**Product brief: 3 t hydraulic bottle jack for cars and vans**

**Who and why**
- Drivers who change a wheel at the roadside, and small garages. They want a compact upright jack, pumped by hand, that stows in the vehicle.

**What it must do**
- Lift 3 t (29.4 kN), and refuse to pump up more than 130% of that.
- Fit under jacking points 190 to 210 mm above the ground, and raise any of them by 95 mm.
- Jacking pads are flat steel with a round recess, 24 mm across and 5 mm deep.
- At most 60 strokes for those 95 mm, counted from placing the jack.
- Hand force at rated load: 400 N at most.
- Hold the load when the hand lets go, sinking no more than 2 mm in 10 minutes. Lowering is controlled by hand, with no extra tool.

**Where it lives**
- Outdoors, -20 to 60 °C, on firm ground. Mean pressure under the foot: 4 MPa at most.
- Jack and loose parts stow side by side in a compartment 165 x 165 mm and 190 mm high. Loose parts lie flat on its floor, none longer than 165 mm.
- Mass with handle and oil: 2.6 kg.
- Type test to EN 1494.

**Business**
- 50,000 a year.
- Factory cost: 15 euros at most.

**The maker**
- An iron foundry with its own machine shop.
- Its presses push straight down; nothing there can curl or roll a sheet shut.
- Assembly is by hand at benches, without skilled fitting.

The designer's answer:

**What the brief fixes**

The load is 29.4 kN. The highest jacking point, 210 mm, must reach 305 mm. The hand gives 400 N at most, and no loose part may be longer than 165 mm. These limits pull against each other: a larger pump saves strokes but costs hand force.

**Reaching the car and lifting it**

1. *One ram with a screw in its nose.* The jack is 169 mm high when closed. A Tr18 x 4 screw raises the saddle by 53 mm, to 222 mm, before any pumping. The ram then lifts 105 mm.
   - A plain ram in a 190 mm jack would need 120 mm of oil stroke to reach 310 mm, the bottom of the recess in the highest pad once raised. At 1.82 mm a stroke (decision 3) that is 66 strokes, over the limit.
   - A telescopic double ram needs a second tube, piston and seal. The lift doesn't need them, and they would add cost.
   - The saddle is 21 mm across, for the 24 mm recess.

2. *A 28 mm cylinder bore.* Its area is 616 mm², so the rated load needs 29,400 / 616 = 48 MPa. The cylinder is S355 tube, 36 mm outside. Where it stands free of the base, its weakest places are the thread roots, about 34.2 mm across, just above the tank floor and, at full lift, just below the cap. Hoop stress there is about 245 MPa at the rated load and 283 MPa when the overload valve opens.

**Strokes against hand force**

3. *A 9 mm plunger with an 18.4 mm stroke.* Pin play takes about 0.8 mm, which leaves 17.6 x (9/28)² = 1.82 mm of lift a stroke, or 53 strokes for 95 mm. An 8 mm plunger would need 67. A 10 mm plunger would need 370 N at the hand before friction, and about 425 N with 15% for friction.

4. *A lever hinged behind the plunger.* The plunger hangs 21 mm from the rear rivet, and the middle of the hand is 213 mm from it. The plunger load is 29,400 x (9/28)² = 3,038 N, so the hand needs 3,038 x 21 / 213 = 300 N. That is with the handle level, its worst position. The rivet sits on two link plates that rock on the base, so the plunger can run straight.

5. *A handle in two tubes.* One 165 mm tube would put the hand only 119 mm from the rivet, and need 536 N. Two 145 mm tubes, 18 and 14 mm across, join with a bayonet to 259 mm. The small tube's notched end turns the release screw, so no extra tool is needed.

6. *A socket of two pressed halves.* One sheet wrapped round the handle would save the weld, but these presses can't close it. Two halves in 4 mm S355 are pressed open and welded along crown, front fin and tail. In 3 mm sheet the front fin would reach an estimated 345 MPa when the overload valve opens, against a yield of 355 MPa: too close for a lever people lean on. In 4 mm it is 345 x 3/4 = 259 MPa at most, for about 0.04 kg more. The pin holes are drilled in line after welding. A crimp stops the handle 43 mm in.

**Oil ways and valves**

7. *One iron base with drilled passages.* Separate blocks and pipes would add joints at 48 MPa and bench work. Here two straight galleries, drilled from one side and plugged, join tank, pump and cylinder. Cylinder and barrel screw down onto copper washers.

8. *Balls for holding, a needle for overload.* Two 5 mm balls check the flow, and a 6 mm ball under the release screw shuts the way back to the tank. All three sit on seats coined by one blow. The overload needle shuts a 1.5 mm orifice (1.77 mm²). Its spring presses with about 98 N, so it opens at 55.5 MPa, 116% of the rating. It sits on the pump side of the outlet ball: it limits pumping, not a load that drops onto a raised jack.

**Tank, guide and foot**

9. *The tank is a tube clamped by the cap.* A 60 mm tube stands between two gaskets, and the cap screws onto the cylinder and squeezes both. No weld has to hold oil. Below the filler hole it takes about 116 cm³; the full stroke uses 65 cm³.

10. *Height is spent on stroke, not guide.* At full lift the ram is held over 34 mm, 1.4 times its diameter. Twice the diameter would leave about 92 mm of lift at this closed height, under the 95 mm asked. The brief sets no guide length, and a longer guide would not ease the bending of ram and screw above the cap. Whether 34 mm is enough, the side load test must show; if it isn't, a jack 5 mm taller keeps 97 mm of lift with twice the diameter.

11. *A foot plate wider than the tank.* The 71 mm ring under the tank would press on the ground with 7.4 MPa. The 82 x 114 mm plate brings that to 3.2 MPa.

**How the pieces are made**

- Base and cap: ductile iron, sand cast in the maker's own foundry, then machined. They need draft, and stock on the sealing faces.
- Cylinder, ram, piston head, barrel, release screw and poppet: turned. Seal bores need lead-ins, threads need run-outs. The ram is ground and chromed.
- Extension screw, plunger and overload cover: headed, which saves bar at 50,000 a year.
- Tank: sawn tube, necked in a die.
- Link plates: progressive die, then hardened and tempered.
- Handle tubes: sawn from stock, then slotted or notched.
- Cup seal, filler plug and handle holders: moulded. Gaskets: cut from nitrile sheet. Overload spring: coiled from spring wire.
- Bought: balls, O-rings, back-up rings, copper and nylon washers, strainer, plugs, adjuster, pins, rivet, stop screw and washer.

**Order of assembly**

1. Plug the galleries. Fit the overload valve, then the release ball and screw.
2. Drop in the check balls, strike each once, and push in the strainer.
3. Screw in barrel and cylinder on their washers.
4. Run the extension screw into the ram and fit its stop through the ram's open foot. Press in the piston head, then fit back-up ring and cup seal.
5. Slide the ram in. Add gasket, tank and cap.
6. Insert the plunger. Rivet links and socket together, slip the socket over the plunger's eye and fit both pins.
7. Fill, bleed and plug. Set the overload adjuster under load with its cover off, then refit the cover.
8. Press the peg into the small tube and pair the tubes in their holders.

**Check against the brief**

- Rated load: to be tested. When the overload valve opens, the cylinder's thread roots reach about 283 MPa and the socket's front fin an estimated 259 MPa at most, both against a yield of 355 MPa.
- Overload limit: met by calculation, 116% against 130%; each jack is set under load.
- Height and lift: met. 169 mm closed, under the lowest point's 190 mm; 222 mm by screw, where the highest point's recess needs 210 + 5 = 215 mm; then 105 mm of lift against 95 mm.
- Jacking pad: met, 21 mm saddle, 8 mm high, in a recess 24 mm across and 5 mm deep.
- Strokes: to be tested. 53 by volume; squeezing the oil will add a few.
- Hand force: to be tested. 300 N by calculation, about 345 N with friction. It reaches about 400 N as the overload valve opens, because the short handle gives a ratio of only 10.1.
- Holding: to be tested.
- Lowering by hand without an extra tool: met, with the handle's notched end.
- Ground pressure: met, 3.2 MPa against 4 MPa.
- Stowage: met. Jack and paired tubes take about 147 x 149 mm, 169 mm high, of the compartment's 165 x 165 mm and 190 mm. The tubes in their holders are 149 mm long, against 165 mm.
- Mass: missed. About 3.0 kg dry and 3.1 kg with oil, against 2.6 kg. The hollow ram and tube handle help, but the solid iron base is heavy. Over 0.5 kg has to go, some 40% of the base's 1.3 kg. Before release the base must lose what iron its oil ways and the 4 MPa under the foot can spare; that will hardly be enough, so the buyer must be asked about the rest. The model doesn't have a lighter base yet.
- -20 to 60 °C and EN 1494: to be tested. Side load at full height is the case to watch, with the ram held over only 34 mm.
- 50,000 a year: the processes suit it; cycle times are to be tested.
- 15 euros: not costed. The single ram, one-piece base, clamped tank and stock tube serve it.

design.py (build123d, millimetres) builds the pieces and their assembly, and ends with product, the parts list, where each made piece names the folder of its shop programs. Its other words: bodies: what moves as one, the first standing still; joins: how the copies of a body hold; joints: a tree, each at 0 in the pose drawn; after: joints that move first; holds_by: the pair that keeps a setting, or hand, or load; flexible: thin and springy; stops: copies that meet at the end of a range; loops: pins that close a linkage; springs: their two ends; order: each copy with the way it comes from, and how far; show: about six seconds of the product at work; set: formed after fitting; comes_out: pulls right out; beside: lies by the product; carries: the load of its use; yearly: how many are made in a year; spec: the ratings, loads, sizes and flows of such a product; tolerances: datums, sizes and fits that matter, by piece. Part 1 of 2:

FILE: design.py
"""Hydraulic bottle jack, 3 t: single ram, hand pump, release valve, overload valve and two-piece handle."""
from math import asin, cos, degrees, hypot, radians, sin, sqrt, tan

from build123d import *


RATED = 29400  # N
BAR = 480  # oil pressure under the ram at the rated load

# Base casting
DRAFT = 1.5
PLATE_W, PLATE_L, PLATE_T, PLATE_R = 82, 114, 6, 8
RING_D, RING_H = 71, 31
PUMP_X, BOSS_D, BOSS_H = 48, 29.5, 38
PAD_X, PAD_W, PAD_H = 63, 21, 17
HEEL_W, HEEL_H = 26, 24
LUG_W, LUG_END, LUG_H = 9, 33, 28  # between the link plates
RIB_W, RIB_ANGLE, RIB_TOP, RIB_TOE = 7, 35, (31, 29), (64, 4)  # the ridge, as radius and height
VALVE_Y, VALVE_Z, VALVE_LEAN = -47.5, 18, 15
RELEASE_X, RELEASE_BOSS_R = -9.5, 10
OVERLOAD_X, OVERLOAD_BOSS_R = 7, 11.3
VALVE_FACE = Plane((0, VALVE_Y, VALVE_Z), x_dir=(1, 0, 0), z_dir=(0, -cos(radians(VALVE_LEAN)), sin(radians(VALVE_LEAN))))

# Seats and oil passages in the base
FINE = 1.5  # pitch of the cylinder and barrel threads
POINT = 140  # drill point
TANK_FLOOR, FLOOR_D, GASKET_Z, RECESS_D = 33, 56.6, 29.4, 65
CYLINDER_FLOOR, PUMP_FLOOR = 16, 21
GALLERY_D, GALLERY_Z = 5, 6.5
PRESSURE_Y, PRESSURE_END = -4, 5
SUCTION_Y, SUCTION_X = 4.5, 22.5
GALLERIES = [(PRESSURE_Y, PRESSURE_END), (SUCTION_Y, SUCTION_X - 2)]
PLUG_D, PLUG_L, PLUG_TAP = 6, 6, 9  # M6
PORT_D, WELL_D, BALL_D = 3.5, 6, 5
SEAT_SINK = 0.1  # each check ball's seat is cut this deep to the ball's own radius
INLET_Y, OUTLET_X, DRAIN_Y, RETURN_Y = 3.5, 10, -6.5, -21.5
WELLS = [(PUMP_X, INLET_Y, PUMP_FLOOR, 3.5), (OUTLET_X, PRESSURE_Y, CYLINDER_FLOOR, 4.5)]  # x, y, top, depth; both lie inside the lands of the copper washers
GLAND_D, GLAND_DEPTH, GLAND_LEAD = 10, 14, 0.6
RELEASE_D, RELEASE_PITCH, RELEASE_CORE, RELEASE_DEPTH, RELEASE_BALL_D = 8, 1.25, 6.8, 30.5, 6  # M8
RELEASE_SEAT_D, RELEASE_SEAT_L = 4, 4  # reamed
OVERLOAD_D, OVERLOAD_PITCH, OVERLOAD_CORE, OVERLOAD_DEPTH = 10, 1.5, 8.5, 35  # M10
RELEASE_TAP, OVERLOAD_TAP, SEAT_DRILL = 26, 24, 43  # the release screw stays in full thread as its ball beds in
COVER_BORE, COVER_DEPTH, ORIFICE_D = 15.5, 4.5, 1.5  # the orifice's edge, in the floor of the overload bore, is the poppet's seat

PORTS = [  # x, y, diameter, top, bottom
    (SUCTION_X, SUCTION_Y, WELL_D, TANK_FLOOR, GALLERY_Z + 0.5),  # tank to suction gallery
    (PUMP_X, INLET_Y, PORT_D, PUMP_FLOOR, GALLERY_Z),  # inlet seat
    (PUMP_X, PRESSURE_Y, PORT_D, PUMP_FLOOR, GALLERY_Z),  # pump to pressure gallery
    (OUTLET_X, PRESSURE_Y, PORT_D, CYLINDER_FLOOR, GALLERY_Z),  # outlet seat
    (RELEASE_X, DRAIN_Y, PORT_D, CYLINDER_FLOOR, GALLERY_Z - 1.5),  # cylinder to release seat
    (RELEASE_X, RETURN_Y, PORT_D, TANK_FLOOR, 11),  # release valve to tank
    (OVERLOAD_X, RETURN_Y, PORT_D, TANK_FLOOR, 11),  # overload valve to tank
]

# Cylinder
BORE, CYLINDER_D, CYLINDER_Z, CYLINDER_L, CYLINDER_THREAD = 28, 36, 18, 127.5, 16  # it ends 1.5 under the cap's roof, so that the cap clamps the shell
CYLINDER_WASHER = (24, 34, 2)

# Tank
SHELL_D, SHELL_T, SHOULDER_R, SHELL_Z, SHELL_H, NECK_D = 60, 1.5, 6.5, 31, 116.9, 46.4
GASKET_T = 2
LOWER_GASKET, UPPER_GASKET = (57, 64.6), (45.5, 52)  # the upper one is stretched onto the cap's spigot
FILLER_D, FILLER_Z = 8, 82  # at the back

# Cap, with its origin under the flange
CAP_Z, FLANGE_D, FLANGE_T, CAP_H = 149.5, 52, 2.5, 11.2
HEX_AF, HEX_ROOT_R, HEX_TURN, LIP_D, MOUTH_D = 41, 1, 17, 29, 26
SPIGOT_D, SPIGOT_L = 46, 15.5
CAP_ROOF, CAP_RELIEF, VENT_D = -2.5, 3.5, 2
CAP_BORE, CAP_GROOVE_D, CAP_GROOVE_Z, CAP_GROOVE_W = 24, 27.2, 2, 2.7  # for O-ring 23.5 x 2

# Ram and piston
RAM_D, RAM_L, NOSE_D, NOSE_L = 23.9, 119, 22, 3
RAM_BORE, NUT_L = 18.5, 20
BUTTON_D, BUTTON_L = 15.5, 2.5  # it stands on the base, and keeps the piston off the washer and the ports
PISTON_D, FOOT_L = BORE - 0.06, 26  # the iron lands on both sides of the seal are the ram's lower bearing
CUP_Z, CUP_SEAT_D, CUP_L, BACKUP_L = 10, 22, 6, 1.5  # one groove for the cup seal and its back-up ring
PISTON_SPIGOT_D, PISTON_SPIGOT_L, HOLLOW_D, HOLLOW_DEPTH = RAM_BORE + 0.04, 12, 12, 24
RAM_Z = CYLINDER_FLOOR + FOOT_L
STROKE = CAP_Z + CAP_ROOF - RAM_Z

# Extension screw, with its origin under the saddle
SADDLE_D, SADDLE_H, SADDLE_EDGES, SADDLE_TURN, GROOVE_R, GROOVE_DEPTH = 21, 8, (0.5, 2), -7, 3, 1.4
SCREW_D, LEAD, SCREW_ROOT, NUT_MINOR, FLANK = 18, 4, 13.5, 14, 15  # Tr18 x 4, ISO 2904
SCREW_TIP, NUT_TIP = 1.4, 1.5  # width at the bottom of the thread grooves
SCREW_TRAVEL, SCREW_RELIEF, RELIEF_R = 53, 6, 1
STOP_D, STOP_PITCH, STOP_L, STOP_TAP, STOP_DRILL = 8, 1.25, 12, 13, 16  # M8 screw in the tail
STOP_WASHER = (8.4, 16, 1.6)  # ISO 7089; it meets the ram's nut at the end of the travel
SCREW_L = NUT_L + SCREW_TRAVEL

# Pump
BARREL_D, BARREL_THREAD_D, BARREL_THREAD_L, BARREL_L, BARREL_AF, BARREL_HEX_L, BARREL_TURN = 18.5, 20, 21, 45.5, 17, 14, -6
BARREL_WASHER = (14, 18, 1.5)  # DIN 7603 A
BARREL_Z = PUMP_FLOOR + BARREL_WASHER[2]
PUMP_BORE, PLUNGER_D, PLUNGER_EYE = 9, 8.95, 54.5
EYE_D, EYE_T, EYE_BELT, EYE_NECK, EYE_TOP_D, EYE_ROOT_R = 14, 7, 4, 8, 8, 1  # the plunger's eye, between the socket's ears
PLUNGER_L = PLUNGER_EYE + EYE_D / 2
PLUNGER_GROOVE_D, SEAL_GROOVE_W, BACKUP_T, PLUNGER_GROOVE_Z = 6.6, 2.1, 1.2, 3  # for O-ring 6.5 x 1.5

# Socket and link; the socket's origin is the plunger pin, its tube runs along y
SHEET = 4
PIN_HOLE = 6.2
PIN_D, PLUNGER_PIN_L, LINK_PIN_L, EYE_BACK = 6, 26, 22, 3.2  # clevis pins to ISO 2341 B
SOCKET_BORE, SOCKET_AXIS, SOCKET_FRONT, SOCKET_REAR, EAR_DROP, EAR_R = 19, 18.5, -16, 30, 9, 6
PLUNGER_GAP, LINK_GAP, FIN_END, BULGE, NECK_Y = 11, 7, -12.1, (-4, 10.5), 14.5
EAR_BEND_R, FORM_MARGIN = 2, 4
ROOT_GAP = 0.05
EAR_END, TAIL_JOG, TAIL_END, TAIL_TOP = 28.5, (31, 35.5), 38.7, (14.5, 6)  # behind the link the ears shut to a tail, which ends the up stroke on the link's back
DENT_R, DENT_Y, DENT_DEPTH = 4, 32, 2.5  # crimp in the left half's rear edge, the handle's depth stop
GRIP = LINK_GAP + 2 * SHEET
LEVER_ARM, SOCKET_TILT, SWING = 21, 12, 56
LINK_Y, LINK_Z, LINK_W, LINK_T, LINK_FOOT = 24.5, 18.5, 13.5, 3, 8.5
CRANK, CRANK_ANGLE, CRANK_Z, CRANK_R = 5, 22, 11, 5
PIN_Z = BARREL_Z + BARREL_L + EAR_DROP / cos(radians(SOCKET_TILT)) + BARREL_AF / 2 * tan(radians(SOCKET_TILT))
RIVET_Y, RIVET_Z = LEVER_ARM * cos(radians(SOCKET_TILT)), PIN_Z + LEVER_ARM * sin(radians(SOCKET_TILT))
LINK_L = hypot(LINK_Y - RIVET_Y, RIVET_Z - LINK_Z)
RAISED = radians(SWING - SOCKET_TILT)
LINK_SWEPT = degrees(RAISED + asin((LINK_Y - LEVER_ARM * cos(RAISED)) / LINK_L))  # the link's angle in the raised socket
PUMP_STROKE = LINK_Z + sqrt(LINK_L**2 - (LINK_Y - LEVER_ARM * cos(RAISED)) ** 2) + LEVER_ARM * sin(RAISED) - PIN_Z

# Release screw, with its origin at the tip
STEM_D, STEM_OUT, CROSS_PIN_D, CROSS_PIN_L, CROSS_PIN_BACK, CROSS_PIN_TURN = 8, 12, 3, 20, 4.5, 55
TIP_D, TIP_L, RELEASE_THREAD_END, RUNOUT_D, LAND_D, LAND_Z, LAND_L = 5, 3.5, 10.5, 6.4, 9.9, 13, 13
RELEASE_GROOVE_D, RELEASE_GROOVE_Z = 7.6, 14.5  # for O-ring 7.5 x 1.5, which stays in its gland to the thread's last turn

# Overload valve
COVER_D, COVER_H, COVER_L, RECESS_L, RECESS_W, RECESS_DEPTH = 13, 3, 7, 6.4, 1.4, 3
COVER_NECK_D = 9  # rolling diameter of M10
COVER_WASHER = (10, 14, 1)
ADJUSTER_L = 8
SPRING_D, SPRING_WIRE, SPRING_COILS, SPRING_FREE, SPRING_L = 7.8, 1.3, 4, 14.5, 10.8
POPPET_D, POPPET_T, POPPET_STEM_D, RELIEF_LIFT = 7.9, 2.5, 4.8, 0.9
NEEDLE_D, NEEDLE_TIP_D, NEEDLE_ANGLE = 3, 0.6, 40  # its tip is still 0.3 deep in the orifice at full lift

# Handle
TUBE_L, TUBE_T, LARGE_D, SMALL_D = 145, 1.8, 18, 14
PEG_D, PEG_L, PEG_OUT, PEG_Z, PEG_TURN = 4, 20, 6.3, 25, 12  # through both walls
SLOT_W, SLOT_DEPTH, SLOT_HOOK, NOTCH_DEPTH = 4.6, 6, 4, 4  # bayonet slot and release notches, under the holders
HOLDER_L, HOLDER_T, HOLDER_LIP, HOLDER_LIP_W, HOLDER_PITCH, HOLDER_GRIP = 13, 1.5, 2, 1.3, 18.5, 0.5
HANDLE_X, HANDLE_Y, HANDLE_TURN = -101, -121.5, -3


def cone(d):
    """Length of a drill's point."""
    return d / 2 / tan(radians(POINT / 2))


def seated(depth, bore, seat, ball):
    """Depth of the centre of a ball that shuts the hole in the bottom of a drilled bore."""
    return depth + cone(bore - seat) - sqrt(ball**2 - seat**2) / 2


CHECK_DEPTHS = [seated(depth, WELL_D, PORT_D, BALL_D) + SEAT_SINK for *_, depth in WELLS]
INLET_LIFT = CHECK_DEPTHS[0] + BARREL_WASHER[2] - sqrt((BALL_D / 2) ** 2 - (PUMP_BORE / 2 - INLET_Y) ** 2)  # up to the barrel's foot
OUTLET_LIFT = CHECK_DEPTHS[1] - sqrt((BALL_D / 2) ** 2 - (CYLINDER_WASHER[0] / 2 - hypot(OUTLET_X, PRESSURE_Y)) ** 2)  # up to the washer's free inner edge
RELEASE_BALL_DEPTH = seated(RELEASE_DEPTH, RELEASE_CORE, RELEASE_SEAT_D, RELEASE_BALL_D)
RELEASE_TIP_DEPTH = RELEASE_BALL_DEPTH - RELEASE_BALL_D / 2
RELEASE_L = round(RELEASE_TIP_DEPTH + STEM_OUT)
NEEDLE_L = (NEEDLE_D - NEEDLE_TIP_D) / 2 / tan(radians(NEEDLE_ANGLE / 2))
POPPET_DEPTH = OVERLOAD_DEPTH - (NEEDLE_D - ORIFICE_D) / 2 / tan(radians(NEEDLE_ANGLE / 2))
SPRING_DEPTH = POPPET_DEPTH - POPPET_T

# Turned outlines, as (radius, z) from the bottom up
CYLINDER_OUTSIDE = [(16.7, 0), (17, 0.3), (17, 2.5), (CYLINDER_D / 2, 3.5), (CYLINDER_D / 2, CYLINDER_L - 1.2), (16.8, CYLINDER_L)]
CYLINDER_INSIDE = [(BORE / 2, 0), (BORE / 2, CYLINDER_L - 3), (BORE / 2 + 1, CYLINDER_L)]
CAP_SPIGOT = [(SPIGOT_D / 2 - 1, -SPIGOT_L), (SPIGOT_D / 2, 1 - SPIGOT_L), (SPIGOT_D / 2, 0), (FLANGE_D / 2 - 0.4, 0), (FLANGE_D / 2, 0.4), (FLANGE_D / 2, FLANGE_T)]
CAP_CROWN = [(FLANGE_D / 2, 4), (HEX_AF / 2 - 0.5, 8.6), (LIP_D / 2 + 0.4, CAP_H - 1), (LIP_D / 2, CAP_H - 0.3), (LIP_D / 2 - 0.4, CAP_H), (MOUTH_D / 2, CAP_H)]
CAP_MOUTH = [(CAP_BORE / 2, CAP_H - 2.5), (MOUTH_D / 2, CAP_H - 2), (MOUTH_D / 2, CAP_H)]
RAM_OUTSIDE = [(RAM_D / 2 - 0.3, 0), (RAM_D / 2, 0.3), (RAM_D / 2, RAM_L - NOSE_L - 2), (NOSE_D / 2, RAM_L - NOSE_L), (NOSE_D / 2, RAM_L - 0.5), (NOSE_D / 2 - 0.5, RAM_L)]
PISTON_FOOT = [(BUTTON_D / 2, 0), (BUTTON_D / 2 + BUTTON_L, BUTTON_L), (PISTON_D / 2 - 0.3, BUTTON_L), (PISTON_D / 2, BUTTON_L + 0.3)]
PISTON_TOP = [(PISTON_D / 2, FOOT_L - 0.3), (PISTON_D / 2 - 0.3, FOOT_L), (PISTON_SPIGOT_D / 2, FOOT_L), (PISTON_SPIGOT_D / 2, FOOT_L + PISTON_SPIGOT_L - 1.5), (RAM_BORE / 2 - 0.5, FOOT_L + PISTON_SPIGOT_L)]
CUP_SECTION = [(10.7, 0), (11.7, 0), (12.2, 2.8), (12.8, 2.8), (13.3, 0), (14.3, 0), (13.9, 3.5), (13.9, 5.6), (11.05, 5.6), (11.05, 3.5)]
BARREL_OUTSIDE = [(8.7, 0), (9, 0.3), (9, 3), (BARREL_THREAD_D / 2, 4), (BARREL_THREAD_D / 2, BARREL_THREAD_L - 0.5), (BARREL_D / 2, BARREL_THREAD_L), (BARREL_D / 2, BARREL_L - 1), (BARREL_AF / 2, BARREL_L)]
BARREL_INSIDE = [(PUMP_BORE / 2, 0), (PUMP_BORE / 2, BARREL_L - 1.5), (PUMP_BORE / 2 + 0.5, BARREL_L)]
PLUNGER_OUTSIDE = [(PLUNGER_D / 2 - 0.5, 0), (PLUNGER_D / 2, 1), (PLUNGER_D / 2, PLUNGER_EYE - EYE_NECK),
                   (EYE_D / 2, PLUNGER_EYE - EYE_BELT / 2), (EYE_D / 2, PLUNGER_EYE + EYE_BELT / 2), (EYE_TOP_D / 2, PLUNGER_L)]
RELEASE_OUTSIDE = [(TIP_D / 2 - 0.5, 0), (TIP_D / 2, 0.5), (TIP_D / 2, TIP_L - 1.5), (RELEASE_D / 2, TIP_L), (RELEASE_D / 2, RELEASE_THREAD_END),
                   (RUNOUT_D / 2, RELEASE_THREAD_END), (RUNOUT_D / 2, LAND_Z), (LAND_D / 2 - 0.4, LAND_Z), (LAND_D / 2, LAND_Z + 0.4),
                   (LAND_D / 2, LAND_Z + LAND_L), (STEM_D / 2, LAND_Z + LAND_L + 1), (STEM_D / 2, RELEASE_L - 0.5), (STEM_D / 2 - 0.5, RELEASE_L)]
POPPET_OUTSIDE = [(NEEDLE_TIP_D / 2, -NEEDLE_L), (NEEDLE_D / 2, 0), (POPPET_D / 2 - 0.4, 0), (POPPET_D / 2, 0.4), (POPPET_D / 2, POPPET_T), (POPPET_STEM_D / 2, POPPET_T),
                  (POPPET_STEM_D / 2, POPPET_T + SPRING_L - RELIEF_LIFT)]
FILLER_SECTION = [(0, -1), (2, -1), (2, -6.5), (3.8, -6.5), (5, -3.4), (5, -2.7), (FILLER_D / 2 + 0.3, -2.4), (FILLER_D / 2 + 0.3, 0), (6.5, 0), (6.5, 1.5), (5, 2.5), (0, 2.5)]
COVER_OUTSIDE = [(OVERLOAD_D / 2 - 1.1, -COVER_L), (OVERLOAD_D / 2, 1 - COVER_L), (OVERLOAD_D / 2, -OVERLOAD_PITCH), (COVER_NECK_D / 2, -OVERLOAD_PITCH), (COVER_NECK_D / 2, 0), (COVER_D / 2, 0),
                 (COVER_D / 2, COVER_H - 0.6), (COVER_D / 2 - 0.8, COVER_H)]
CROSS_RECESS = [(x * c - y * s, x * s + y * c) for c, s in ((1, 0), (0, 1), (-1, 0), (0, -1))
                for x, y in ((RECESS_W, -RECESS_W / 2), (RECESS_L / 2, -RECESS_W / 2), (RECESS_L / 2, RECESS_W / 2), (RECESS_W, RECESS_W / 2))]
ON_END = (Align.CENTER, Align.CENTER, Align.MIN)
HANGING = (Align.CENTER, Align.CENTER, Align.MAX)


def half_section(points, rounds=()):
    """A face to revolve about z; rounds are (index of a corner, radius)."""
    with BuildSketch(Plane.XZ) as section:
        Polygon(*points, align=None)
        for corner, radius in rounds:
            fillet(section.vertices().sort_by_distance(points[corner])[0], radius)
    return section.sketch


def to_axis(outline):
    return [(0, outline[0][1]), *outline, (0, outline[-1][1])]


def drill(d, depth):
    """The room that a drill leaves, from z = 0 down."""
    with BuildPart() as hole:
        revolve(half_section([(0, 3), (d / 2, 3), (d / 2, -depth), (0, -depth - cone(d))]))
    return hole.part


def make_ring(bore, outside, thickness):
    with BuildPart() as ring:
        with BuildSketch():
            Circle(outside / 2)
            Circle(bore / 2, mode=Mode.SUBTRACT)
        extrude(amount=thickness)
    return ring.part


def drafted(plan, height, edge_r):
    """A lump of the casting: its plan drawn up with draft, the top edge rounded."""
    with BuildPart() as lump:
        extrude(plan, height, dir=(0, 0, 1), taper=DRAFT)
        fillet(lump.edges().group_by(Axis.Z)[-1], edge_r)
    return lump.part


def make_valve_boss():
    with BuildPart() as boss:
        with BuildSketch(Plane.XZ.offset(20)) as arches:
            for x, r in ((RELEASE_X, RELEASE_BOSS_R), (OVERLOAD_X, OVERLOAD_BOSS_R)):
                with Locations((x, 0)):
                    arch = Trapezoid(2 * r + 2, VALVE_Z + r, 87, align=(Align.CENTER, Align.MIN), mode=Mode.PRIVATE)
                add(arch.face().fillet_2d(r - 0.5, arch.vertices().group_by(Axis.Y)[-1]))
            fillet(arches.vertices().sort_by_distance((0, VALVE_Z + 6))[0], 3)
        extrude(amount=40)
        split(bisect_by=VALVE_FACE, keep=Keep.BOTTOM)
        fillet(boss.faces().filter_by(VALVE_FACE)[0].edges().filter_by_position(Axis.Z, 1, RING_H), 1.5)
    return boss.part


def make_rib():
    top, toe = Vector(0, *RIB_TOP), Vector(0, *RIB_TOE)
    with BuildPart() as rib:
        with BuildSketch(Plane(top, x_dir=(-1, 0, 0), z_dir=toe - top)) as section:
            Trapezoid(RIB_W + 4, 25, 85, align=(Align.CENTER, Align.MAX))
            fillet(section.vertices().group_by(Axis.Y)[-1], RIB_W / 2 - 0.3)
        extrude(amount=(toe - top).length)
        split(bisect_by=Plane.XY.offset(1))
    return rib.part


def make_base_casting():
    with BuildSketch() as ring:
        Circle(RING_D / 2)
        Polygon((0, -24), (PUMP_X, -12), (PUMP_X, 12), (0, 24), align=None)
        fillet(ring.vertices().filter_by_position(Axis.X, 20, 40), 8)
    lumps = [  # each with the radius that blends it in
        (drafted(Pos(PUMP_X, 0) * Circle(BOSS_D / 2), BOSS_H, 1.5), 3),
        (drafted(Pos(PAD_X - 6, 0) * RectangleRounded(16, PAD_W, 3), PAD_H, 2), 2),
        (drafted(Pos(PUMP_X, LUG_END - 13) * RectangleRounded(LUG_W, 26, 2), LUG_H, 1.2), 2),
        (drafted(Pos(7 - PLATE_W / 2, 0) * RectangleRounded(15, HEEL_W, 4), HEEL_H, 3), 2),
        (make_valve_boss(), 2),
        *[(Rot(Z=turn) * make_rib(), 2) for turn in (RIB_ANGLE, -RIB_ANGLE, 180 + RIB_ANGLE, 180 - RIB_ANGLE)],
    ]
    plate = drafted(RectangleRounded(PLATE_W, PLATE_L, PLATE_R), PLATE_T, 2)
    with BuildPart() as casting:
        add(drafted(ring.sketch, RING_H, 1.5))
        for lump, blend in lumps:
            add(lump)
            fillet(casting.edges(Select.NEW).filter_by_position(Axis.Z, 1.5, BOSS_H), blend)
        Box(PLATE_W - 4.5, PLATE_L - 8, PLATE_T, align=ON_END)
        fillet(casting.edges(Select.NEW).filter_by_position(Axis.Z, PLATE_T - 0.01, PLATE_T + 0.01), 1.5)
        add(plate)
    return casting.part


def valve_axis(x, depth=0):
    """A place on the axis of one of the two valves, z pointing out of the base."""
    return VALVE_FACE.location * Pos(x, 0, -depth)

def make_oil_ways():
    with BuildPart() as ways:
        # M36 x 1.5 for the cylinder and M20 x 1.5 for the barrel
        for x, d, floor in ((0, CYLINDER_D, CYLINDER_FLOOR), (PUMP_X, BARREL_THREAD_D, PUMP_FLOOR)):
            with Locations((x, 0, floor)):
                Cylinder((d - FINE) / 2, BOSS_H, align=ON_END)
            with Locations((x, 0, floor + 1.5 * FINE)):
                Cylinder(d / 2, BOSS_H, align=ON_END)
        # Pressure and suction galleries, plugged at the pad
        for y, end in GALLERIES:
            with Locations(Location((PAD_X, y, GALLERY_Z), (0, 90, 0))):
                add(drill(GALLERY_D, PAD_X - end))
                Cylinder(PLUG_D / 2, PLUG_TAP, align=HANGING)
        for (x, y, top, depth), ball_depth in zip(WELLS, CHECK_DEPTHS):
            with Locations((x, y, top)):
                add(drill(WELL_D, depth))
            with Locations((x, y, top - ball_depth)):
                Sphere(BALL_D / 2)
        add([Pos(x, y, top) * drill(d, top - bottom) for x, y, d, top, bottom in PORTS])
        with Locations(valve_axis(RELEASE_X)):
            Cylinder(GLAND_D / 2, 2 * GLAND_DEPTH)
            Cone(GLAND_D / 2 - GLAND_LEAD, GLAND_D / 2 + 3 * GLAND_LEAD, 4 * GLAND_LEAD)
            Cylinder(RELEASE_D / 2, RELEASE_TAP, align=HANGING)
            add([drill(RELEASE_CORE, RELEASE_DEPTH), drill(PORT_D, SEAT_DRILL)])
            Cylinder(RELEASE_SEAT_D / 2, RELEASE_DEPTH + RELEASE_SEAT_L, align=HANGING)
        with Locations(valve_axis(OVERLOAD_X)):
            Cylinder(COVER_BORE / 2, 2 * COVER_DEPTH)
            Cylinder(OVERLOAD_D / 2, OVERLOAD_TAP, align=HANGING)
            Cylinder(OVERLOAD_CORE / 2, OVERLOAD_DEPTH, align=HANGING)
            add(drill(ORIFICE_D, SEAT_DRILL))
    return ways.part


def make_base():
    casting, ways = make_base_casting(), make_oil_ways()
    with BuildPart() as base:
        add(casting)
        split(bisect_by=Plane.YZ.offset(PAD_X), keep=Keep.BOTTOM)
        # The tank floor stands up inside the recess for the lower gasket
        with Locations((0, 0, GASKET_Z)):
            Cylinder(RECESS_D / 2, 5, align=ON_END, mode=Mode.SUBTRACT)
            Cylinder(FLOOR_D / 2, TANK_FLOOR - GASKET_Z, align=ON_END)
        add(ways, mode=Mode.SUBTRACT)
        with Locations(Location((PUMP_X, LINK_Y, LINK_Z), (0, 90, 0))):
            Cylinder(PIN_HOLE / 2, LUG_W + 2, mode=Mode.SUBTRACT)
    return base.part


def make_cylinder():
    with BuildPart() as cylinder:
        revolve(half_section(CYLINDER_OUTSIDE + CYLINDER_INSIDE[::-1]))
    return cylinder.part


def make_shell():
    with BuildPart() as shell:
        for inset, mode in ((0, Mode.ADD), (SHELL_T, Mode.SUBTRACT)):
            revolve(half_section(to_axis([(SHELL_D / 2 - inset, 0), (SHELL_D / 2 - inset, SHELL_H - inset)]), [(2, SHOULDER_R - inset)]), mode=mode)
        Cylinder(NECK_D / 2, SHELL_H, align=ON_END, mode=Mode.SUBTRACT)
        with Locations(Location((0, SHELL_D / 2, FILLER_Z), (90, 0, 0))):
            Cylinder(FILLER_D / 2, 10, mode=Mode.SUBTRACT)
    return shell.part


def make_lower_gasket():
    return make_ring(*LOWER_GASKET, GASKET_T)


def make_upper_gasket():
    return make_ring(*UPPER_GASKET, GASKET_T)


def make_filler_plug():
    with BuildPart() as plug:
        revolve(half_section(FILLER_SECTION))
    return plug.part


def make_cap():
    thread_r, relief_z = CYLINDER_D / 2, CAP_ROOF - CAP_RELIEF
    inside = [(thread_r + 0.5, -SPIGOT_L), (thread_r, 0.5 - SPIGOT_L), (thread_r, relief_z), (thread_r + 0.25, relief_z), (thread_r + 0.25, CAP_ROOF), (CAP_BORE / 2, CAP_ROOF)]
    with BuildPart() as cap:
        with BuildSketch(Plane.XY.offset(FLANGE_T)):
            RegularPolygon(HEX_AF / 2, 6, major_radius=False)
        extrude(amount=CAP_H, taper=DRAFT)
        with Locations((0, 0, FLANGE_T)):
            Cylinder(FLANGE_D / 2, FLANGE_T + SPIGOT_L, align=HANGING)
        fillet(cap.edges().filter_by(GeomType.LINE).filter_by_position(Axis.Z, FLANGE_T - 0.01, FLANGE_T + 0.01), HEX_ROOT_R)
        revolve(half_section(CAP_SPIGOT + CAP_CROWN + CAP_MOUTH[1::-1] + inside[::-1]), mode=Mode.INTERSECT)
        with Locations((0, 0, CAP_GROOVE_Z)):
            Cylinder(CAP_GROOVE_D / 2, CAP_GROOVE_W, align=ON_END, mode=Mode.SUBTRACT)
        # Vents the room above the piston to the tank, away from the seal's track
        with Locations(Location((0, 0, CAP_ROOF - CAP_RELIEF / 2), (-90, 0, 0))):
            Cylinder(VENT_D / 2, SPIGOT_D, align=ON_END, mode=Mode.SUBTRACT)
    return cap.part


def thread_groove(r_bottom, r_mouth, tip, z_from, z_to):
    """Turns of a right-handed trapezoidal groove that crosses +x at z_from and at every lead above it."""
    mouth = tip + 2 * abs(r_mouth - r_bottom) * tan(radians(FLANK))
    with BuildPart() as turn:
        with BuildLine():
            path = Helix(LEAD, LEAD, r_bottom)
        sweep(half_section([(r_bottom, -tip / 2), (r_mouth, -mouth / 2), (r_mouth, mouth / 2), (r_bottom, tip / 2)]), path, is_frenet=True)
    return [Pos(Z=z) * turn.part for z in range(z_from, z_to, LEAD)]


def make_ram():
    nut_z = RAM_L - NUT_L
    inside = [(RAM_BORE / 2 + 0.3, 0), (RAM_BORE / 2, 0.5), (RAM_BORE / 2, nut_z), (NUT_MINOR / 2, nut_z), (NUT_MINOR / 2, RAM_L - RELIEF_R), (NUT_MINOR / 2 + RELIEF_R, RAM_L)]
    with BuildPart() as ram:
        revolve(half_section(RAM_OUTSIDE + inside[::-1]))
        for turn in thread_groove(RAM_BORE / 2 - 0.05, NUT_MINOR / 2 - 0.2, NUT_TIP, nut_z - LEAD, RAM_L + 1):
            add(turn, mode=Mode.SUBTRACT)
    return ram.part


def make_piston_head():
    with BuildPart() as head:
        revolve(half_section(to_axis(PISTON_FOOT + PISTON_TOP)))
        with Locations((0, 0, CUP_Z)):
            add(make_ring(CUP_SEAT_D, BORE + 1, CUP_L + BACKUP_L), mode=Mode.SUBTRACT)
        with Locations((0, 0, FOOT_L + PISTON_SPIGOT_L)):
            add(drill(HOLLOW_D, HOLLOW_DEPTH), mode=Mode.SUBTRACT)
    return head.part


def make_cup_seal():
    with BuildPart() as seal:
        revolve(half_section(CUP_SECTION))
    return seal.part


def make_extension_screw():
    r, root = SCREW_D / 2, SCREW_ROOT / 2 - 0.05
    outline = [(root, -SCREW_L), (root, 2 - SCREW_L), (r, 2 - SCREW_L), (r, -SCREW_RELIEF), (root, -SCREW_RELIEF), (root, 0), (SADDLE_D / 2, 0), (SADDLE_D / 2, SADDLE_H)]
    with BuildPart() as screw:
        revolve(half_section(to_axis(outline), [(-4, RELIEF_R), (-3, SADDLE_EDGES[0]), (-2, SADDLE_EDGES[1])]))
        with Locations(Location((0, 0, -SCREW_L), (180, 0, 0))):
            add(drill(STOP_D - STOP_PITCH, STOP_DRILL), mode=Mode.SUBTRACT)
            Cylinder(STOP_D / 2, STOP_TAP, align=HANGING, mode=Mode.SUBTRACT)
        for turn in thread_groove(SCREW_ROOT / 2, r + 0.2, SCREW_TIP, LEAD // 2 - 19 * LEAD, -SCREW_RELIEF + 1):
            add(turn, mode=Mode.SUBTRACT)
        with Locations(*[Location((0, 0, SADDLE_H + GROOVE_R - GROOVE_DEPTH), turn) for turn in ((90, 0, 0), (0, 90, 0))]):
            Cylinder(GROOVE_R, SADDLE_D + 2, mode=Mode.SUBTRACT)
    return screw.part


def make_pump_barrel():
    with BuildPart() as barrel:
        revolve(half_section(BARREL_OUTSIDE + BARREL_INSIDE[::-1]))
        with BuildSketch(Plane.XY.offset(BARREL_L)):
            Circle(BARREL_D)
            RegularPolygon(BARREL_AF / 2, 6, major_radius=False, mode=Mode.SUBTRACT)
        extrude(amount=-BARREL_HEX_L, mode=Mode.SUBTRACT)
    return barrel.part


def make_plunger():
    with BuildPart() as plunger:
        revolve(half_section(to_axis(PLUNGER_OUTSIDE)))
        with Locations((0, 0, PLUNGER_GROOVE_Z)):
            add(make_ring(PLUNGER_GROOVE_D, PUMP_BORE + 1, SEAL_GROOVE_W + BACKUP_T), mode=Mode.SUBTRACT)
        with BuildSketch(Plane.XZ), Locations((0, PLUNGER_EYE - EYE_NECK)), GridLocations(EYE_T + EYE_D, 0, 2, 1):
            RectangleRounded(EYE_D, 2 * EYE_D, EYE_ROOT_R, align=(Align.CENTER, Align.MIN))
        extrude(amount=EYE_D, both=True, mode=Mode.SUBTRACT)
        with Locations(Location((0, 0, PLUNGER_EYE), (0, 90, 0))):
            Cylinder(PIN_HOLE / 2, PUMP_BORE + 1, mode=Mode.SUBTRACT)
    return plunger.part


def make_release_screw():
    with BuildPart() as screw:
        revolve(half_section(to_axis(RELEASE_OUTSIDE)))
        with Locations((0, 0, RELEASE_GROOVE_Z)):
            add(make_ring(RELEASE_GROOVE_D, GLAND_D + 1, SEAL_GROOVE_W), mode=Mode.SUBTRACT)
        with Locations(Location((0, 0, RELEASE_L - CROSS_PIN_BACK), (0, 90, 0))):
            Cylinder(CROSS_PIN_D / 2, STEM_D + 1, mode=Mode.SUBTRACT)
    return screw.part


def make_overload_poppet():
    with BuildPart() as poppet:
        revolve(half_section(to_axis(POPPET_OUTSIDE)))
    return poppet.part


def make_overload_spring():
    return make_ring(SPRING_D - 2 * SPRING_WIRE, SPRING_D, SPRING_L)


def make_overload_cover():
    with BuildPart() as cover:
        revolve(half_section(to_axis(COVER_OUTSIDE)))
        with BuildSketch(Plane.XY.offset(COVER_H)):
            Polygon(*CROSS_RECESS, align=None)
        extrude(amount=-RECESS_DEPTH, mode=Mode.SUBTRACT)
    return cover.part


def socket_form(wall, side):
    """One half of the socket's inside, grown by wall: a tube, and under it an ear that shuts at the mouth, bulges round the plunger, closes in on the link and shuts behind it."""
    front, rear, back = SOCKET_FRONT - FORM_MARGIN, TAIL_END + FORM_MARGIN, -FORM_MARGIN
    with BuildPart() as form:
        with BuildSketch(Plane.XY.offset(-EAR_DROP - FORM_MARGIN)) as ear:
            Polygon((back, front), (0, front), (0, FIN_END), (PLUNGER_GAP / 2, BULGE[0]), (PLUNGER_GAP / 2, BULGE[1]), (LINK_GAP / 2, NECK_Y),
                    (LINK_GAP / 2, TAIL_JOG[0]), (0, TAIL_JOG[1]), (0, rear), (back, rear), align=None)
            fillet(ear.vertices().filter_by_position(Axis.Y, FIN_END, TAIL_END), EAR_BEND_R + SHEET + 1)  # wider than the bend under the tube, which runs round these corners
            if wall:
                offset(amount=wall, kind=Kind.INTERSECTION)
        extrude(amount=FORM_MARGIN + EAR_DROP + SOCKET_AXIS)
        with BuildSketch(Plane.XZ.offset(wall - front)), Locations((0, SOCKET_AXIS)):
            Circle(SOCKET_BORE / 2 + wall)
            Rectangle(SOCKET_BORE, SOCKET_BORE + 2 * wall, align=(Align.MAX, Align.CENTER))
        extrude(amount=front - rear - 2 * wall)
        split(bisect_by=Plane.YZ.offset(back))
        seam = form.edges().filter_by_position(Axis.Z, 0, SOCKET_AXIS - 1).filter_by_position(Axis.Y, front + 0.1, rear - 0.1)
        fillet([edge for edge in seam if edge.center().X > -0.1 and edge.bounding_box().size.Y > 0.1], EAR_BEND_R + SHEET - wall)
        if side < 0:
            with Locations((SOCKET_BORE / 2 - DENT_DEPTH + SHEET + DENT_R, DENT_Y, SOCKET_AXIS)):
                Sphere(DENT_R + SHEET - wall, mode=Mode.SUBTRACT)
            mirror(about=Plane.YZ, mode=Mode.REPLACE)
    return form.part


def link_back(y):
    """The point at y that just clears the link's rear edge in the raised socket."""
    return y, (LINK_W / 2 + 0.06 - (y - LEVER_ARM) * cos(radians(LINK_SWEPT))) / sin(radians(LINK_SWEPT))


def make_socket_half(side):
    outside, inside = socket_form(SHEET, side), socket_form(0, side)
    corners = [(SOCKET_FRONT, 2 * SOCKET_AXIS), (SOCKET_FRONT, -EAR_DROP), (EAR_END, -EAR_DROP), link_back(EAR_END), link_back(TAIL_END),
               (TAIL_END, TAIL_TOP[1]), (SOCKET_REAR, TAIL_TOP[0]), (SOCKET_REAR, 2 * SOCKET_AXIS)]
    with BuildPart() as half:
        with BuildSketch(Plane.YZ) as outline:
            Polygon(*corners, align=None)
            for corner, radius in zip(corners[2:7], (EAR_R, 1.5, 1, 3, 3)):
                fillet(outline.vertices().sort_by_distance(corner)[0], radius)
            with Locations((0, 0), (LEVER_ARM, 0)):
                Circle(PIN_HOLE / 2, mode=Mode.SUBTRACT)
        extrude(amount=side * SOCKET_BORE)
        add(outside, mode=Mode.INTERSECT)
        add(inside, mode=Mode.SUBTRACT)
        with Locations((0, 0, SOCKET_AXIS)):
            Box(ROOT_GAP, 3 * SOCKET_REAR, SOCKET_BORE, align=ON_END, mode=Mode.SUBTRACT)
    return half.part


def make_link_plate():
    """Origin at the lower pin; the upper end lies on x = 0 against the other plate."""
    run, middle = CRANK / tan(radians(CRANK_ANGLE)), LINK_T / 2
    with BuildPart() as plate:
        with BuildSketch(Plane.XZ):
            with BuildLine():
                FilletPolyline((CRANK + middle, -LINK_W), (CRANK + middle, CRANK_Z), (middle, CRANK_Z + run), (middle, LINK_L + LINK_W), radius=CRANK_R + middle)
            trace(line_width=LINK_T)
        extrude(amount=LINK_W, both=True)
        with BuildSketch(Plane.YZ) as side:
            with Locations((0, -LINK_FOOT)):
                Rectangle(LINK_W, LINK_FOOT + LINK_L + LINK_W / 2, align=(Align.CENTER, Align.MIN))
            fillet(side.vertices().group_by(Axis.Y)[-1], LINK_W / 2 - 0.5)
            fillet(side.vertices().group_by(Axis.Y)[0], 3)
            with Locations((0, 0), (0, LINK_L)):
                Circle(PIN_HOLE / 2, mode=Mode.SUBTRACT)
        extrude(amount=LINK_W, mode=Mode.INTERSECT)
    return plate.part

def make_large_tube():
    with BuildPart() as tube:
        add(make_ring(LARGE_D - 2 * TUBE_T, LARGE_D, TUBE_L))
        with BuildSketch(Plane.YZ):
            SlotCenterPoint((0, 0), (0, SLOT_DEPTH), SLOT_W)
            SlotCenterPoint((SLOT_HOOK / 2, SLOT_DEPTH), (0, SLOT_DEPTH), SLOT_W)
        extrude(amount=-LARGE_D, mode=Mode.SUBTRACT)
    return tube.part

def make_small_tube():
    with BuildPart() as tube:
        add(make_ring(SMALL_D - 2 * TUBE_T, SMALL_D, TUBE_L))
        with BuildSketch(Plane.YZ):
            SlotCenterPoint((0, TUBE_L), (0, TUBE_L - NOTCH_DEPTH), SLOT_W)
        extrude(amount=SMALL_D, both=True, mode=Mode.SUBTRACT)
        with Locations(Location((0, 0, PEG_Z), (0, 90, 0))):
            Cylinder(PEG_D / 2, SMALL_D + 1, mode=Mode.SUBTRACT)
    return tube.part


def make_holder():
    """Twin ring; its lips cover the tube ends, which stand on z = 0."""
    rings = ((0, LARGE_D), (HOLDER_PITCH, SMALL_D))
    with BuildPart() as holder:
        with BuildSketch(Plane.XY.offset(-HOLDER_LIP)) as outline:
            for x, d in rings:
                with Locations((x, 0)):
                    Circle(d / 2 + HOLDER_T)
            fillet(outline.vertices().filter_by_position(Axis.X, LARGE_D / 2, LARGE_D / 2 + 1.4), 0.8)
        extrude(amount=HOLDER_L)
        for x, d in rings:
            with Locations((x, 0)):
                Cylinder((d - HOLDER_GRIP) / 2, HOLDER_L, align=ON_END, mode=Mode.SUBTRACT)
                Cylinder(d / 2 - HOLDER_LIP_W, HOLDER_LIP, align=HANGING, mode=Mode.SUBTRACT)
    return holder.part


# Bought parts

def make_ball(d):
    return Sphere(d / 2)


def make_o_ring(bore, cord):
    return Torus((bore + cord) / 2, cord / 2)


def make_set_screw(d, length):
    with BuildPart() as screw:
        Cylinder(d / 2, length, align=HANGING)
        chamfer(screw.edges().sort_by(Axis.Z)[0], 0.6)
        with BuildSketch():
            RegularPolygon(d / 4, 6, major_radius=False)
        extrude(amount=-0.39 * length, mode=Mode.SUBTRACT)
    return screw.part


def make_button_screw():
    with BuildPart() as screw:
        revolve(half_section(to_axis([(STOP_D / 2 - 0.6, -STOP_L), (STOP_D / 2, 0.6 - STOP_L), (STOP_D / 2, 0), (7, 0), (7, 0.7), (6.3, 1.8), (5, 3.3), (2.9, 4.4)])))
        with BuildSketch(Plane.XY.offset(4.4)):
            RegularPolygon(2.5, 6, major_radius=False)
        extrude(amount=-2.6, mode=Mode.SUBTRACT)
    return screw.part


def make_dowel(d, length):
    with BuildPart() as dowel:
        Cylinder(d / 2, length, align=ON_END)
        chamfer(dowel.edges().filter_by(GeomType.CIRCLE), 0.4)
    return dowel.part


def make_clevis_pin(length):
    with BuildPart() as pin:
        revolve(half_section(to_axis([(PIN_D / 2 - 0.8, -length), (PIN_D / 2, 1.4 - length), (PIN_D / 2, 0), (5, 0), (5, 1.5), (4.5, 2)])))
        with Locations(Location((0, 0, EYE_BACK - length), (0, 90, 0))):
            Cylinder(0.8, PIN_D + 1, mode=Mode.SUBTRACT)
    return pin.part


def make_split_pin():
    """Eye up, legs opened below the clevis pin."""
    with BuildPart() as pin:
        Cylinder(0.7, 8)
        with Locations(Location((0, 0, 4.7), (0, 90, 0))):
            Torus(1.05, 0.45)
        with Locations(*[Location((0, 0.2 * side, -3.5), (22 * side, 0, 0)) for side in (1, -1)]):
            Cylinder(0.42, 6, align=HANGING)
    return pin.part


def make_rivet():
    with BuildPart() as rivet:
        with BuildSketch(Plane.XZ):
            with BuildLine():
                Polyline((5.25, 0), (PIN_D / 2, 0), (PIN_D / 2, -GRIP), (5.25, -GRIP))
                TangentArc((0, 3.6), (5.25, 0), tangent=(1, 0))
                TangentArc((0, -GRIP - 3.6), (5.25, -GRIP), tangent=(1, 0))
                Line((0, 3.6), (0, -GRIP - 3.6))
            make_face()
        revolve()
    return rivet.part


def make_backup_ring(bore, outside, thickness):
    """Scarf-cut, so that the oil spreads it against the wall."""
    with BuildPart() as ring:
        add(make_ring(bore, outside, thickness))
        with Locations(Location((outside / 2, 0, thickness / 2), (60, 0, 0))):
            Box(outside, 0.1, 3 * thickness, mode=Mode.SUBTRACT)
    return ring.part


def make_strainer():
    with BuildPart() as strainer:
        revolve(half_section([(2.2, -4), (WELL_D / 2 + 0.2, -4), (WELL_D / 2 + 0.2, 0), (3.8, 0), (3.8, 10), (0, 10), (0, 9), (2.2, 9)]))
        with Locations((0, 0, 5)):
            Box(8, 2.2, 6, mode=Mode.SUBTRACT)
            Box(2.2, 8, 6, mode=Mode.SUBTRACT)
    return strainer.part


# Where the groups of pieces stand
ALONG_X = Rot(Y=90)
on_ram = Pos(Z=RAM_Z) * Rot(Z=SADDLE_TURN)
on_stop = on_ram * Pos(Z=RAM_L - SCREW_L - STOP_WASHER[2])
on_plunger = Pos(PUMP_X, 0, PIN_Z - PLUNGER_EYE)
on_socket = Pos(PUMP_X, 0, PIN_Z) * Rot(X=SOCKET_TILT)
on_link = Pos(PUMP_X, LINK_Y, LINK_Z) * Rot(X=degrees(asin((LINK_Y - RIVET_Y) / LINK_L)))
on_release = valve_axis(RELEASE_X, RELEASE_TIP_DEPTH) * Rot(Z=CROSS_PIN_TURN)
on_plunger_pin = Pos(PUMP_X + PLUNGER_GAP / 2 + SHEET + 1.7, 0, PIN_Z)
on_link_pin = Pos(PUMP_X + CRANK + LINK_T + 0.3, LINK_Y, LINK_Z)
roll = degrees(asin((LARGE_D - SMALL_D) / 2 / HOLDER_PITCH))
on_handle = Pos(HANDLE_X, HANDLE_Y, LARGE_D / 2 + HOLDER_T) * Rot(Z=HANDLE_TURN) * Rot(Y=roll) * Rot(X=-90)
on_small_tube = on_handle * Pos(HOLDER_PITCH, 0, 0) * Rot(Z=PEG_TURN)

if __name__ == "__main__":
    plug, link_plate, holder = make_set_screw(PLUG_D, PLUG_L), make_link_plate(), make_holder()
    ball, split_pin = make_ball(BALL_D), make_split_pin()

    assembly = Compound(children=[
        Location() * make_base(),  # Base-1
        *[Pos(PAD_X - 0.3, y, GALLERY_Z) * ALONG_X * plug for y, _ in GALLERIES],  # Gallery plug
        Pos(SUCTION_X, SUCTION_Y, TANK_FLOOR) * make_strainer(),  # Strainer-1
        *[Pos(x, y, top - depth) * ball for (x, y, top, _), depth in zip(WELLS, CHECK_DEPTHS)],  # Check ball
        valve_axis(RELEASE_X, RELEASE_BALL_DEPTH) * make_ball(RELEASE_BALL_D),  # Release ball-1
        on_release * make_release_screw(),  # Release screw-1
        on_release * Pos(Z=RELEASE_GROOVE_Z + SEAL_GROOVE_W / 2) * make_o_ring(7.5, 1.5),  # Stem O ring-1
        on_release * Pos(-CROSS_PIN_L / 2, 0, RELEASE_L - CROSS_PIN_BACK) * ALONG_X * make_dowel(CROSS_PIN_D, CROSS_PIN_L),  # Cross pin-1
        valve_axis(OVERLOAD_X, POPPET_DEPTH) * make_overload_poppet(),  # Overload poppet-1
        valve_axis(OVERLOAD_X, SPRING_DEPTH) * make_overload_spring(),  # Overload spring-1
        valve_axis(OVERLOAD_X, SPRING_DEPTH - SPRING_L - ADJUSTER_L) * make_set_screw(OVERLOAD_D, ADJUSTER_L),  # Overload adjuster, thread lock-1
        valve_axis(OVERLOAD_X, COVER_DEPTH) * make_ring(*COVER_WASHER),  # Cover washer-1
        valve_axis(OVERLOAD_X, COVER_DEPTH - COVER_WASHER[2]) * make_overload_cover(),  # Overload cover-1
        Pos(Z=CYLINDER_FLOOR) * make_ring(*CYLINDER_WASHER),  # Cylinder washer-1
        Pos(Z=CYLINDER_Z) * make_cylinder(),  # Cylinder-1
        Pos(Z=GASKET_Z) * make_lower_gasket(),  # Lower gasket-1
        Pos(Z=SHELL_Z) * make_shell(),  # Shell-1
        Pos(0, SHELL_D / 2, SHELL_Z + FILLER_Z) * Rot(X=-90) * make_filler_plug(),  # Filler plug-1
        Pos(Z=CAP_Z - GASKET_T) * make_upper_gasket(),  # Upper gasket-1
        Pos(Z=CAP_Z) * Rot(Z=HEX_TURN) * make_cap(),  # Cap-1
        Pos(Z=CAP_Z + CAP_GROOVE_Z + CAP_GROOVE_W / 2) * make_o_ring(23.5, 2),  # Cap O ring-1
        on_ram * make_ram(),  # Ram-1
        Pos(Z=CYLINDER_FLOOR) * make_piston_head(),  # Piston head-1
        Pos(Z=CYLINDER_FLOOR + CUP_Z + CUP_L) * make_backup_ring(CUP_SEAT_D, BORE, BACKUP_L),  # Piston backup ring-1
        Pos(Z=CYLINDER_FLOOR + CUP_Z + 0.4) * make_cup_seal(),  # Cup seal-1
        on_ram * Pos(Z=RAM_L) * make_extension_screw(),  # Extension screw-1
        on_stop * make_ring(*STOP_WASHER),  # Stop washer-1
        on_stop * Rot(X=180) * make_button_screw(),  # Stop screw, thread lock-1
        Pos(PUMP_X, 0, PUMP_FLOOR) * make_ring(*BARREL_WASHER),  # Barrel washer-1
        Pos(PUMP_X, 0, BARREL_Z) * Rot(Z=BARREL_TURN) * make_pump_barrel(),  # Pump barrel-1
        on_plunger * make_plunger(),  # Plunger-1
        on_plunger * Pos(Z=PLUNGER_GROOVE_Z + SEAL_GROOVE_W / 2) * make_o_ring(6.5, 1.5),  # Plunger O ring-1
        on_plunger * Pos(Z=PLUNGER_GROOVE_Z + SEAL_GROOVE_W) * make_backup_ring(PLUNGER_GROOVE_D, PUMP_BORE, BACKUP_T),  # Backup ring-1
        on_socket * make_socket_half(1),  # Socket right half-1
        on_socket * make_socket_half(-1),  # Socket left half-1
        *[on_link * Rot(Z=turn) * link_plate for turn in (0, 180)],  # Link plate
        Pos(PUMP_X + GRIP / 2, RIVET_Y, RIVET_Z) * ALONG_X * make_rivet(),  # Rivet-1
        on_plunger_pin * ALONG_X * make_clevis_pin(PLUNGER_PIN_L),  # Long clevis pin-1
        on_link_pin * ALONG_X * make_clevis_pin(LINK_PIN_L),  # Short clevis pin-1
        on_plunger_pin * Pos(X=EYE_BACK - PLUNGER_PIN_L) * split_pin,  # Split pin-1
        on_link_pin * Pos(X=EYE_BACK - LINK_PIN_L) * split_pin,  # Split pin-2
        on_handle * make_large_tube(),  # Large handle tube-1
        on_small_tube * make_small_tube(),  # Small handle tube-1
        on_small_tube * Pos(SMALL_D / 2 + PEG_OUT - PEG_L, 0, PEG_Z) * ALONG_X * make_dowel(PEG_D, PEG_L),  # Handle peg-1
        on_handle * holder,  # Handle holder-1
        on_handle * Pos(Z=TUBE_L) * Rot(X=180) * holder,  # Handle holder-2
    ])


BLUE = "#1c3896 paint"
UP, DOWN, ACROSS, OUT = [0, 0, 1], [0, 0, -1], [1, 0, 0], list(VALVE_FACE.z_dir)
IN_TANK, IN_PUMP, UNDER_RAM = [-23, 0, TANK_FLOOR + 10], [PUMP_X, PRESSURE_Y, PUMP_FLOOR - 2], [RELEASE_X, DRAIN_Y, CYLINDER_FLOOR - 2]
PLUNGER_LOAD = round(RATED * (PUMP_BORE / BORE) ** 2)
HAND, PALM, HANDLE_SEAT = 400, 40, 27  # N; the hand's middle from the handle's tip; the handle's end at the socket's crimp
HANDLE_ARM = 2 * TUBE_L - PEG_Z - SLOT_DEPTH - PALM - (HANDLE_SEAT - LEVER_ARM)


def made(folder, material, finish, *threads, **more):
    return {"folder": folder, "material": material, "finish": finish, "threads": list(threads), **more}


def thread(male, d, pitch, start, end):
    return {"male": male, "d": d, "pitch": pitch, "from": list(start), "to": list(end)}


def on_valve(x, depth=0):
    return list(valve_axis(x, depth).position)


def put(*copies, way=UP, travel=40, **more):
    return {"put": list(copies), "from": way, "travel": travel, **more}


product = {
    "name": "Hydraulic bottle jack 3 t",
    "yearly": 50000,
    "pieces": {
        "Base": made("base", "ductile iron", BLUE,
                     thread(False, CYLINDER_D, FINE, (0, 0, TANK_FLOOR), (0, 0, CYLINDER_FLOOR + 1.5 * FINE)),
                     thread(False, BARREL_THREAD_D, FINE, (PUMP_X, 0, BOSS_H), (PUMP_X, 0, PUMP_FLOOR + 1.5 * FINE)),
                     thread(False, RELEASE_D, RELEASE_PITCH, on_valve(RELEASE_X, GLAND_DEPTH), on_valve(RELEASE_X, RELEASE_TAP)),
                     thread(False, OVERLOAD_D, OVERLOAD_PITCH, on_valve(OVERLOAD_X, COVER_DEPTH), on_valve(OVERLOAD_X, OVERLOAD_TAP)),
                     *[thread(False, PLUG_D, 1, (PAD_X, y, GALLERY_Z), (PAD_X - PLUG_TAP, y, GALLERY_Z)) for y, _ in GALLERIES]),
        "Cylinder": made("cylinder", "structural steel S355", "steel",
                         thread(True, CYLINDER_D, FINE, (0, 0, 2.5), (0, 0, CYLINDER_THREAD + 2.5)),
                         thread(True, CYLINDER_D, FINE, (0, 0, CYLINDER_L), (0, 0, CYLINDER_L - CYLINDER_THREAD))),
        "Shell": made("shell", "mild steel S235", BLUE),
        "Lower gasket": made("lower_gasket", "rubber NBR", "#1c3896 rubber"),  # black rubber under the jack's paint
        "Upper gasket": made("upper_gasket", "rubber NBR", "#1c3896 rubber"),  # black rubber under the jack's paint
        "Filler plug": made("filler_plug", "rubber NBR", "black rubber"),
        "Cap": made("cap", "ductile iron", BLUE, thread(False, CYLINDER_D, FINE, (0, 0, -SPIGOT_L), (0, 0, CAP_ROOF - CAP_RELIEF))),
        "Ram": made("ram", "steel C45", "chrome"),
        "Piston head": made("piston_head", "ductile iron", "steel"),
        "Cup seal": made("cup_seal", "TPU", "#d9c27a plastic"),  # polyurethane, 95 Shore A
        "Extension screw": made("extension_screw", "steel C45", BLUE, thread(False, STOP_D, STOP_PITCH, (0, 0, -SCREW_L), (0, 0, STOP_TAP - SCREW_L))),
        "Pump barrel": made("pump_barrel", "steel C45", BLUE, thread(True, BARREL_THREAD_D, FINE, (0, 0, 3), (0, 0, BARREL_THREAD_L))),
        "Plunger": made("plunger", "steel C45", "chrome"),
        "Release screw": made("release_screw", "steel C45", BLUE, thread(True, RELEASE_D, RELEASE_PITCH, (0, 0, TIP_L - 1), (0, 0, RELEASE_THREAD_END))),
        "Overload poppet": made("overload_poppet", "steel C45", "steel"),
        "Overload spring": made("overload_spring", "spring steel", "steel"),
        "Overload cover": made("overload_cover", "cold-heading steel C10C", BLUE, thread(True, OVERLOAD_D, OVERLOAD_PITCH, (0, 0, -COVER_L), (0, 0, -OVERLOAD_PITCH))),
        "Socket right half": made("socket_right", "structural steel S355", BLUE),
        "Socket left half": made("socket_left", "structural steel S355", BLUE),
        "Link plate": made("link_plate", "steel C45", BLUE),
        "Large handle tube": made("large_tube", "structural steel S355", BLUE),
        "Small handle tube": made("small_tube", "structural steel S355", BLUE),
        "Handle holder": made("holder", "TPE", "#2b2b2a plastic"),
        "Gallery plug": {"bought": "taper-thread plug M6 x 1, form of DIN 906, coated with sealant", "material": "steel C45", "finish": BLUE,
                         "threads": [thread(True, PLUG_D, 1, (0, 0, -PLUG_L), (0, 0, 0))]},  # drawn without its taper
        "Overload adjuster, thread lock": {"bought": "ISO4026 M10x8"},
        "Check ball": {"bought": "BALL 5"},
        "Release ball": {"bought": "BALL 6"},
        "Stop washer": {"bought": "ISO7089 M8"},
        "Stop screw, thread lock": {"bought": "ISO7380 M8x12"},
        "Stem O ring": {"bought": "ORING 7.5x1.5", "material": "rubber NBR"},
        "Cap O ring": {"bought": "ORING 23.5x2", "material": "rubber NBR"},
        "Plunger O ring": {"bought": "ORING 6.5x1.5", "material": "rubber NBR"},  # 90 Shore
        "Backup ring": {"bought": "scarf-cut back-up ring 6.6 x 9 x 1.2, nylon", "material": "PA6", "finish": "white plastic", "flexible": True},
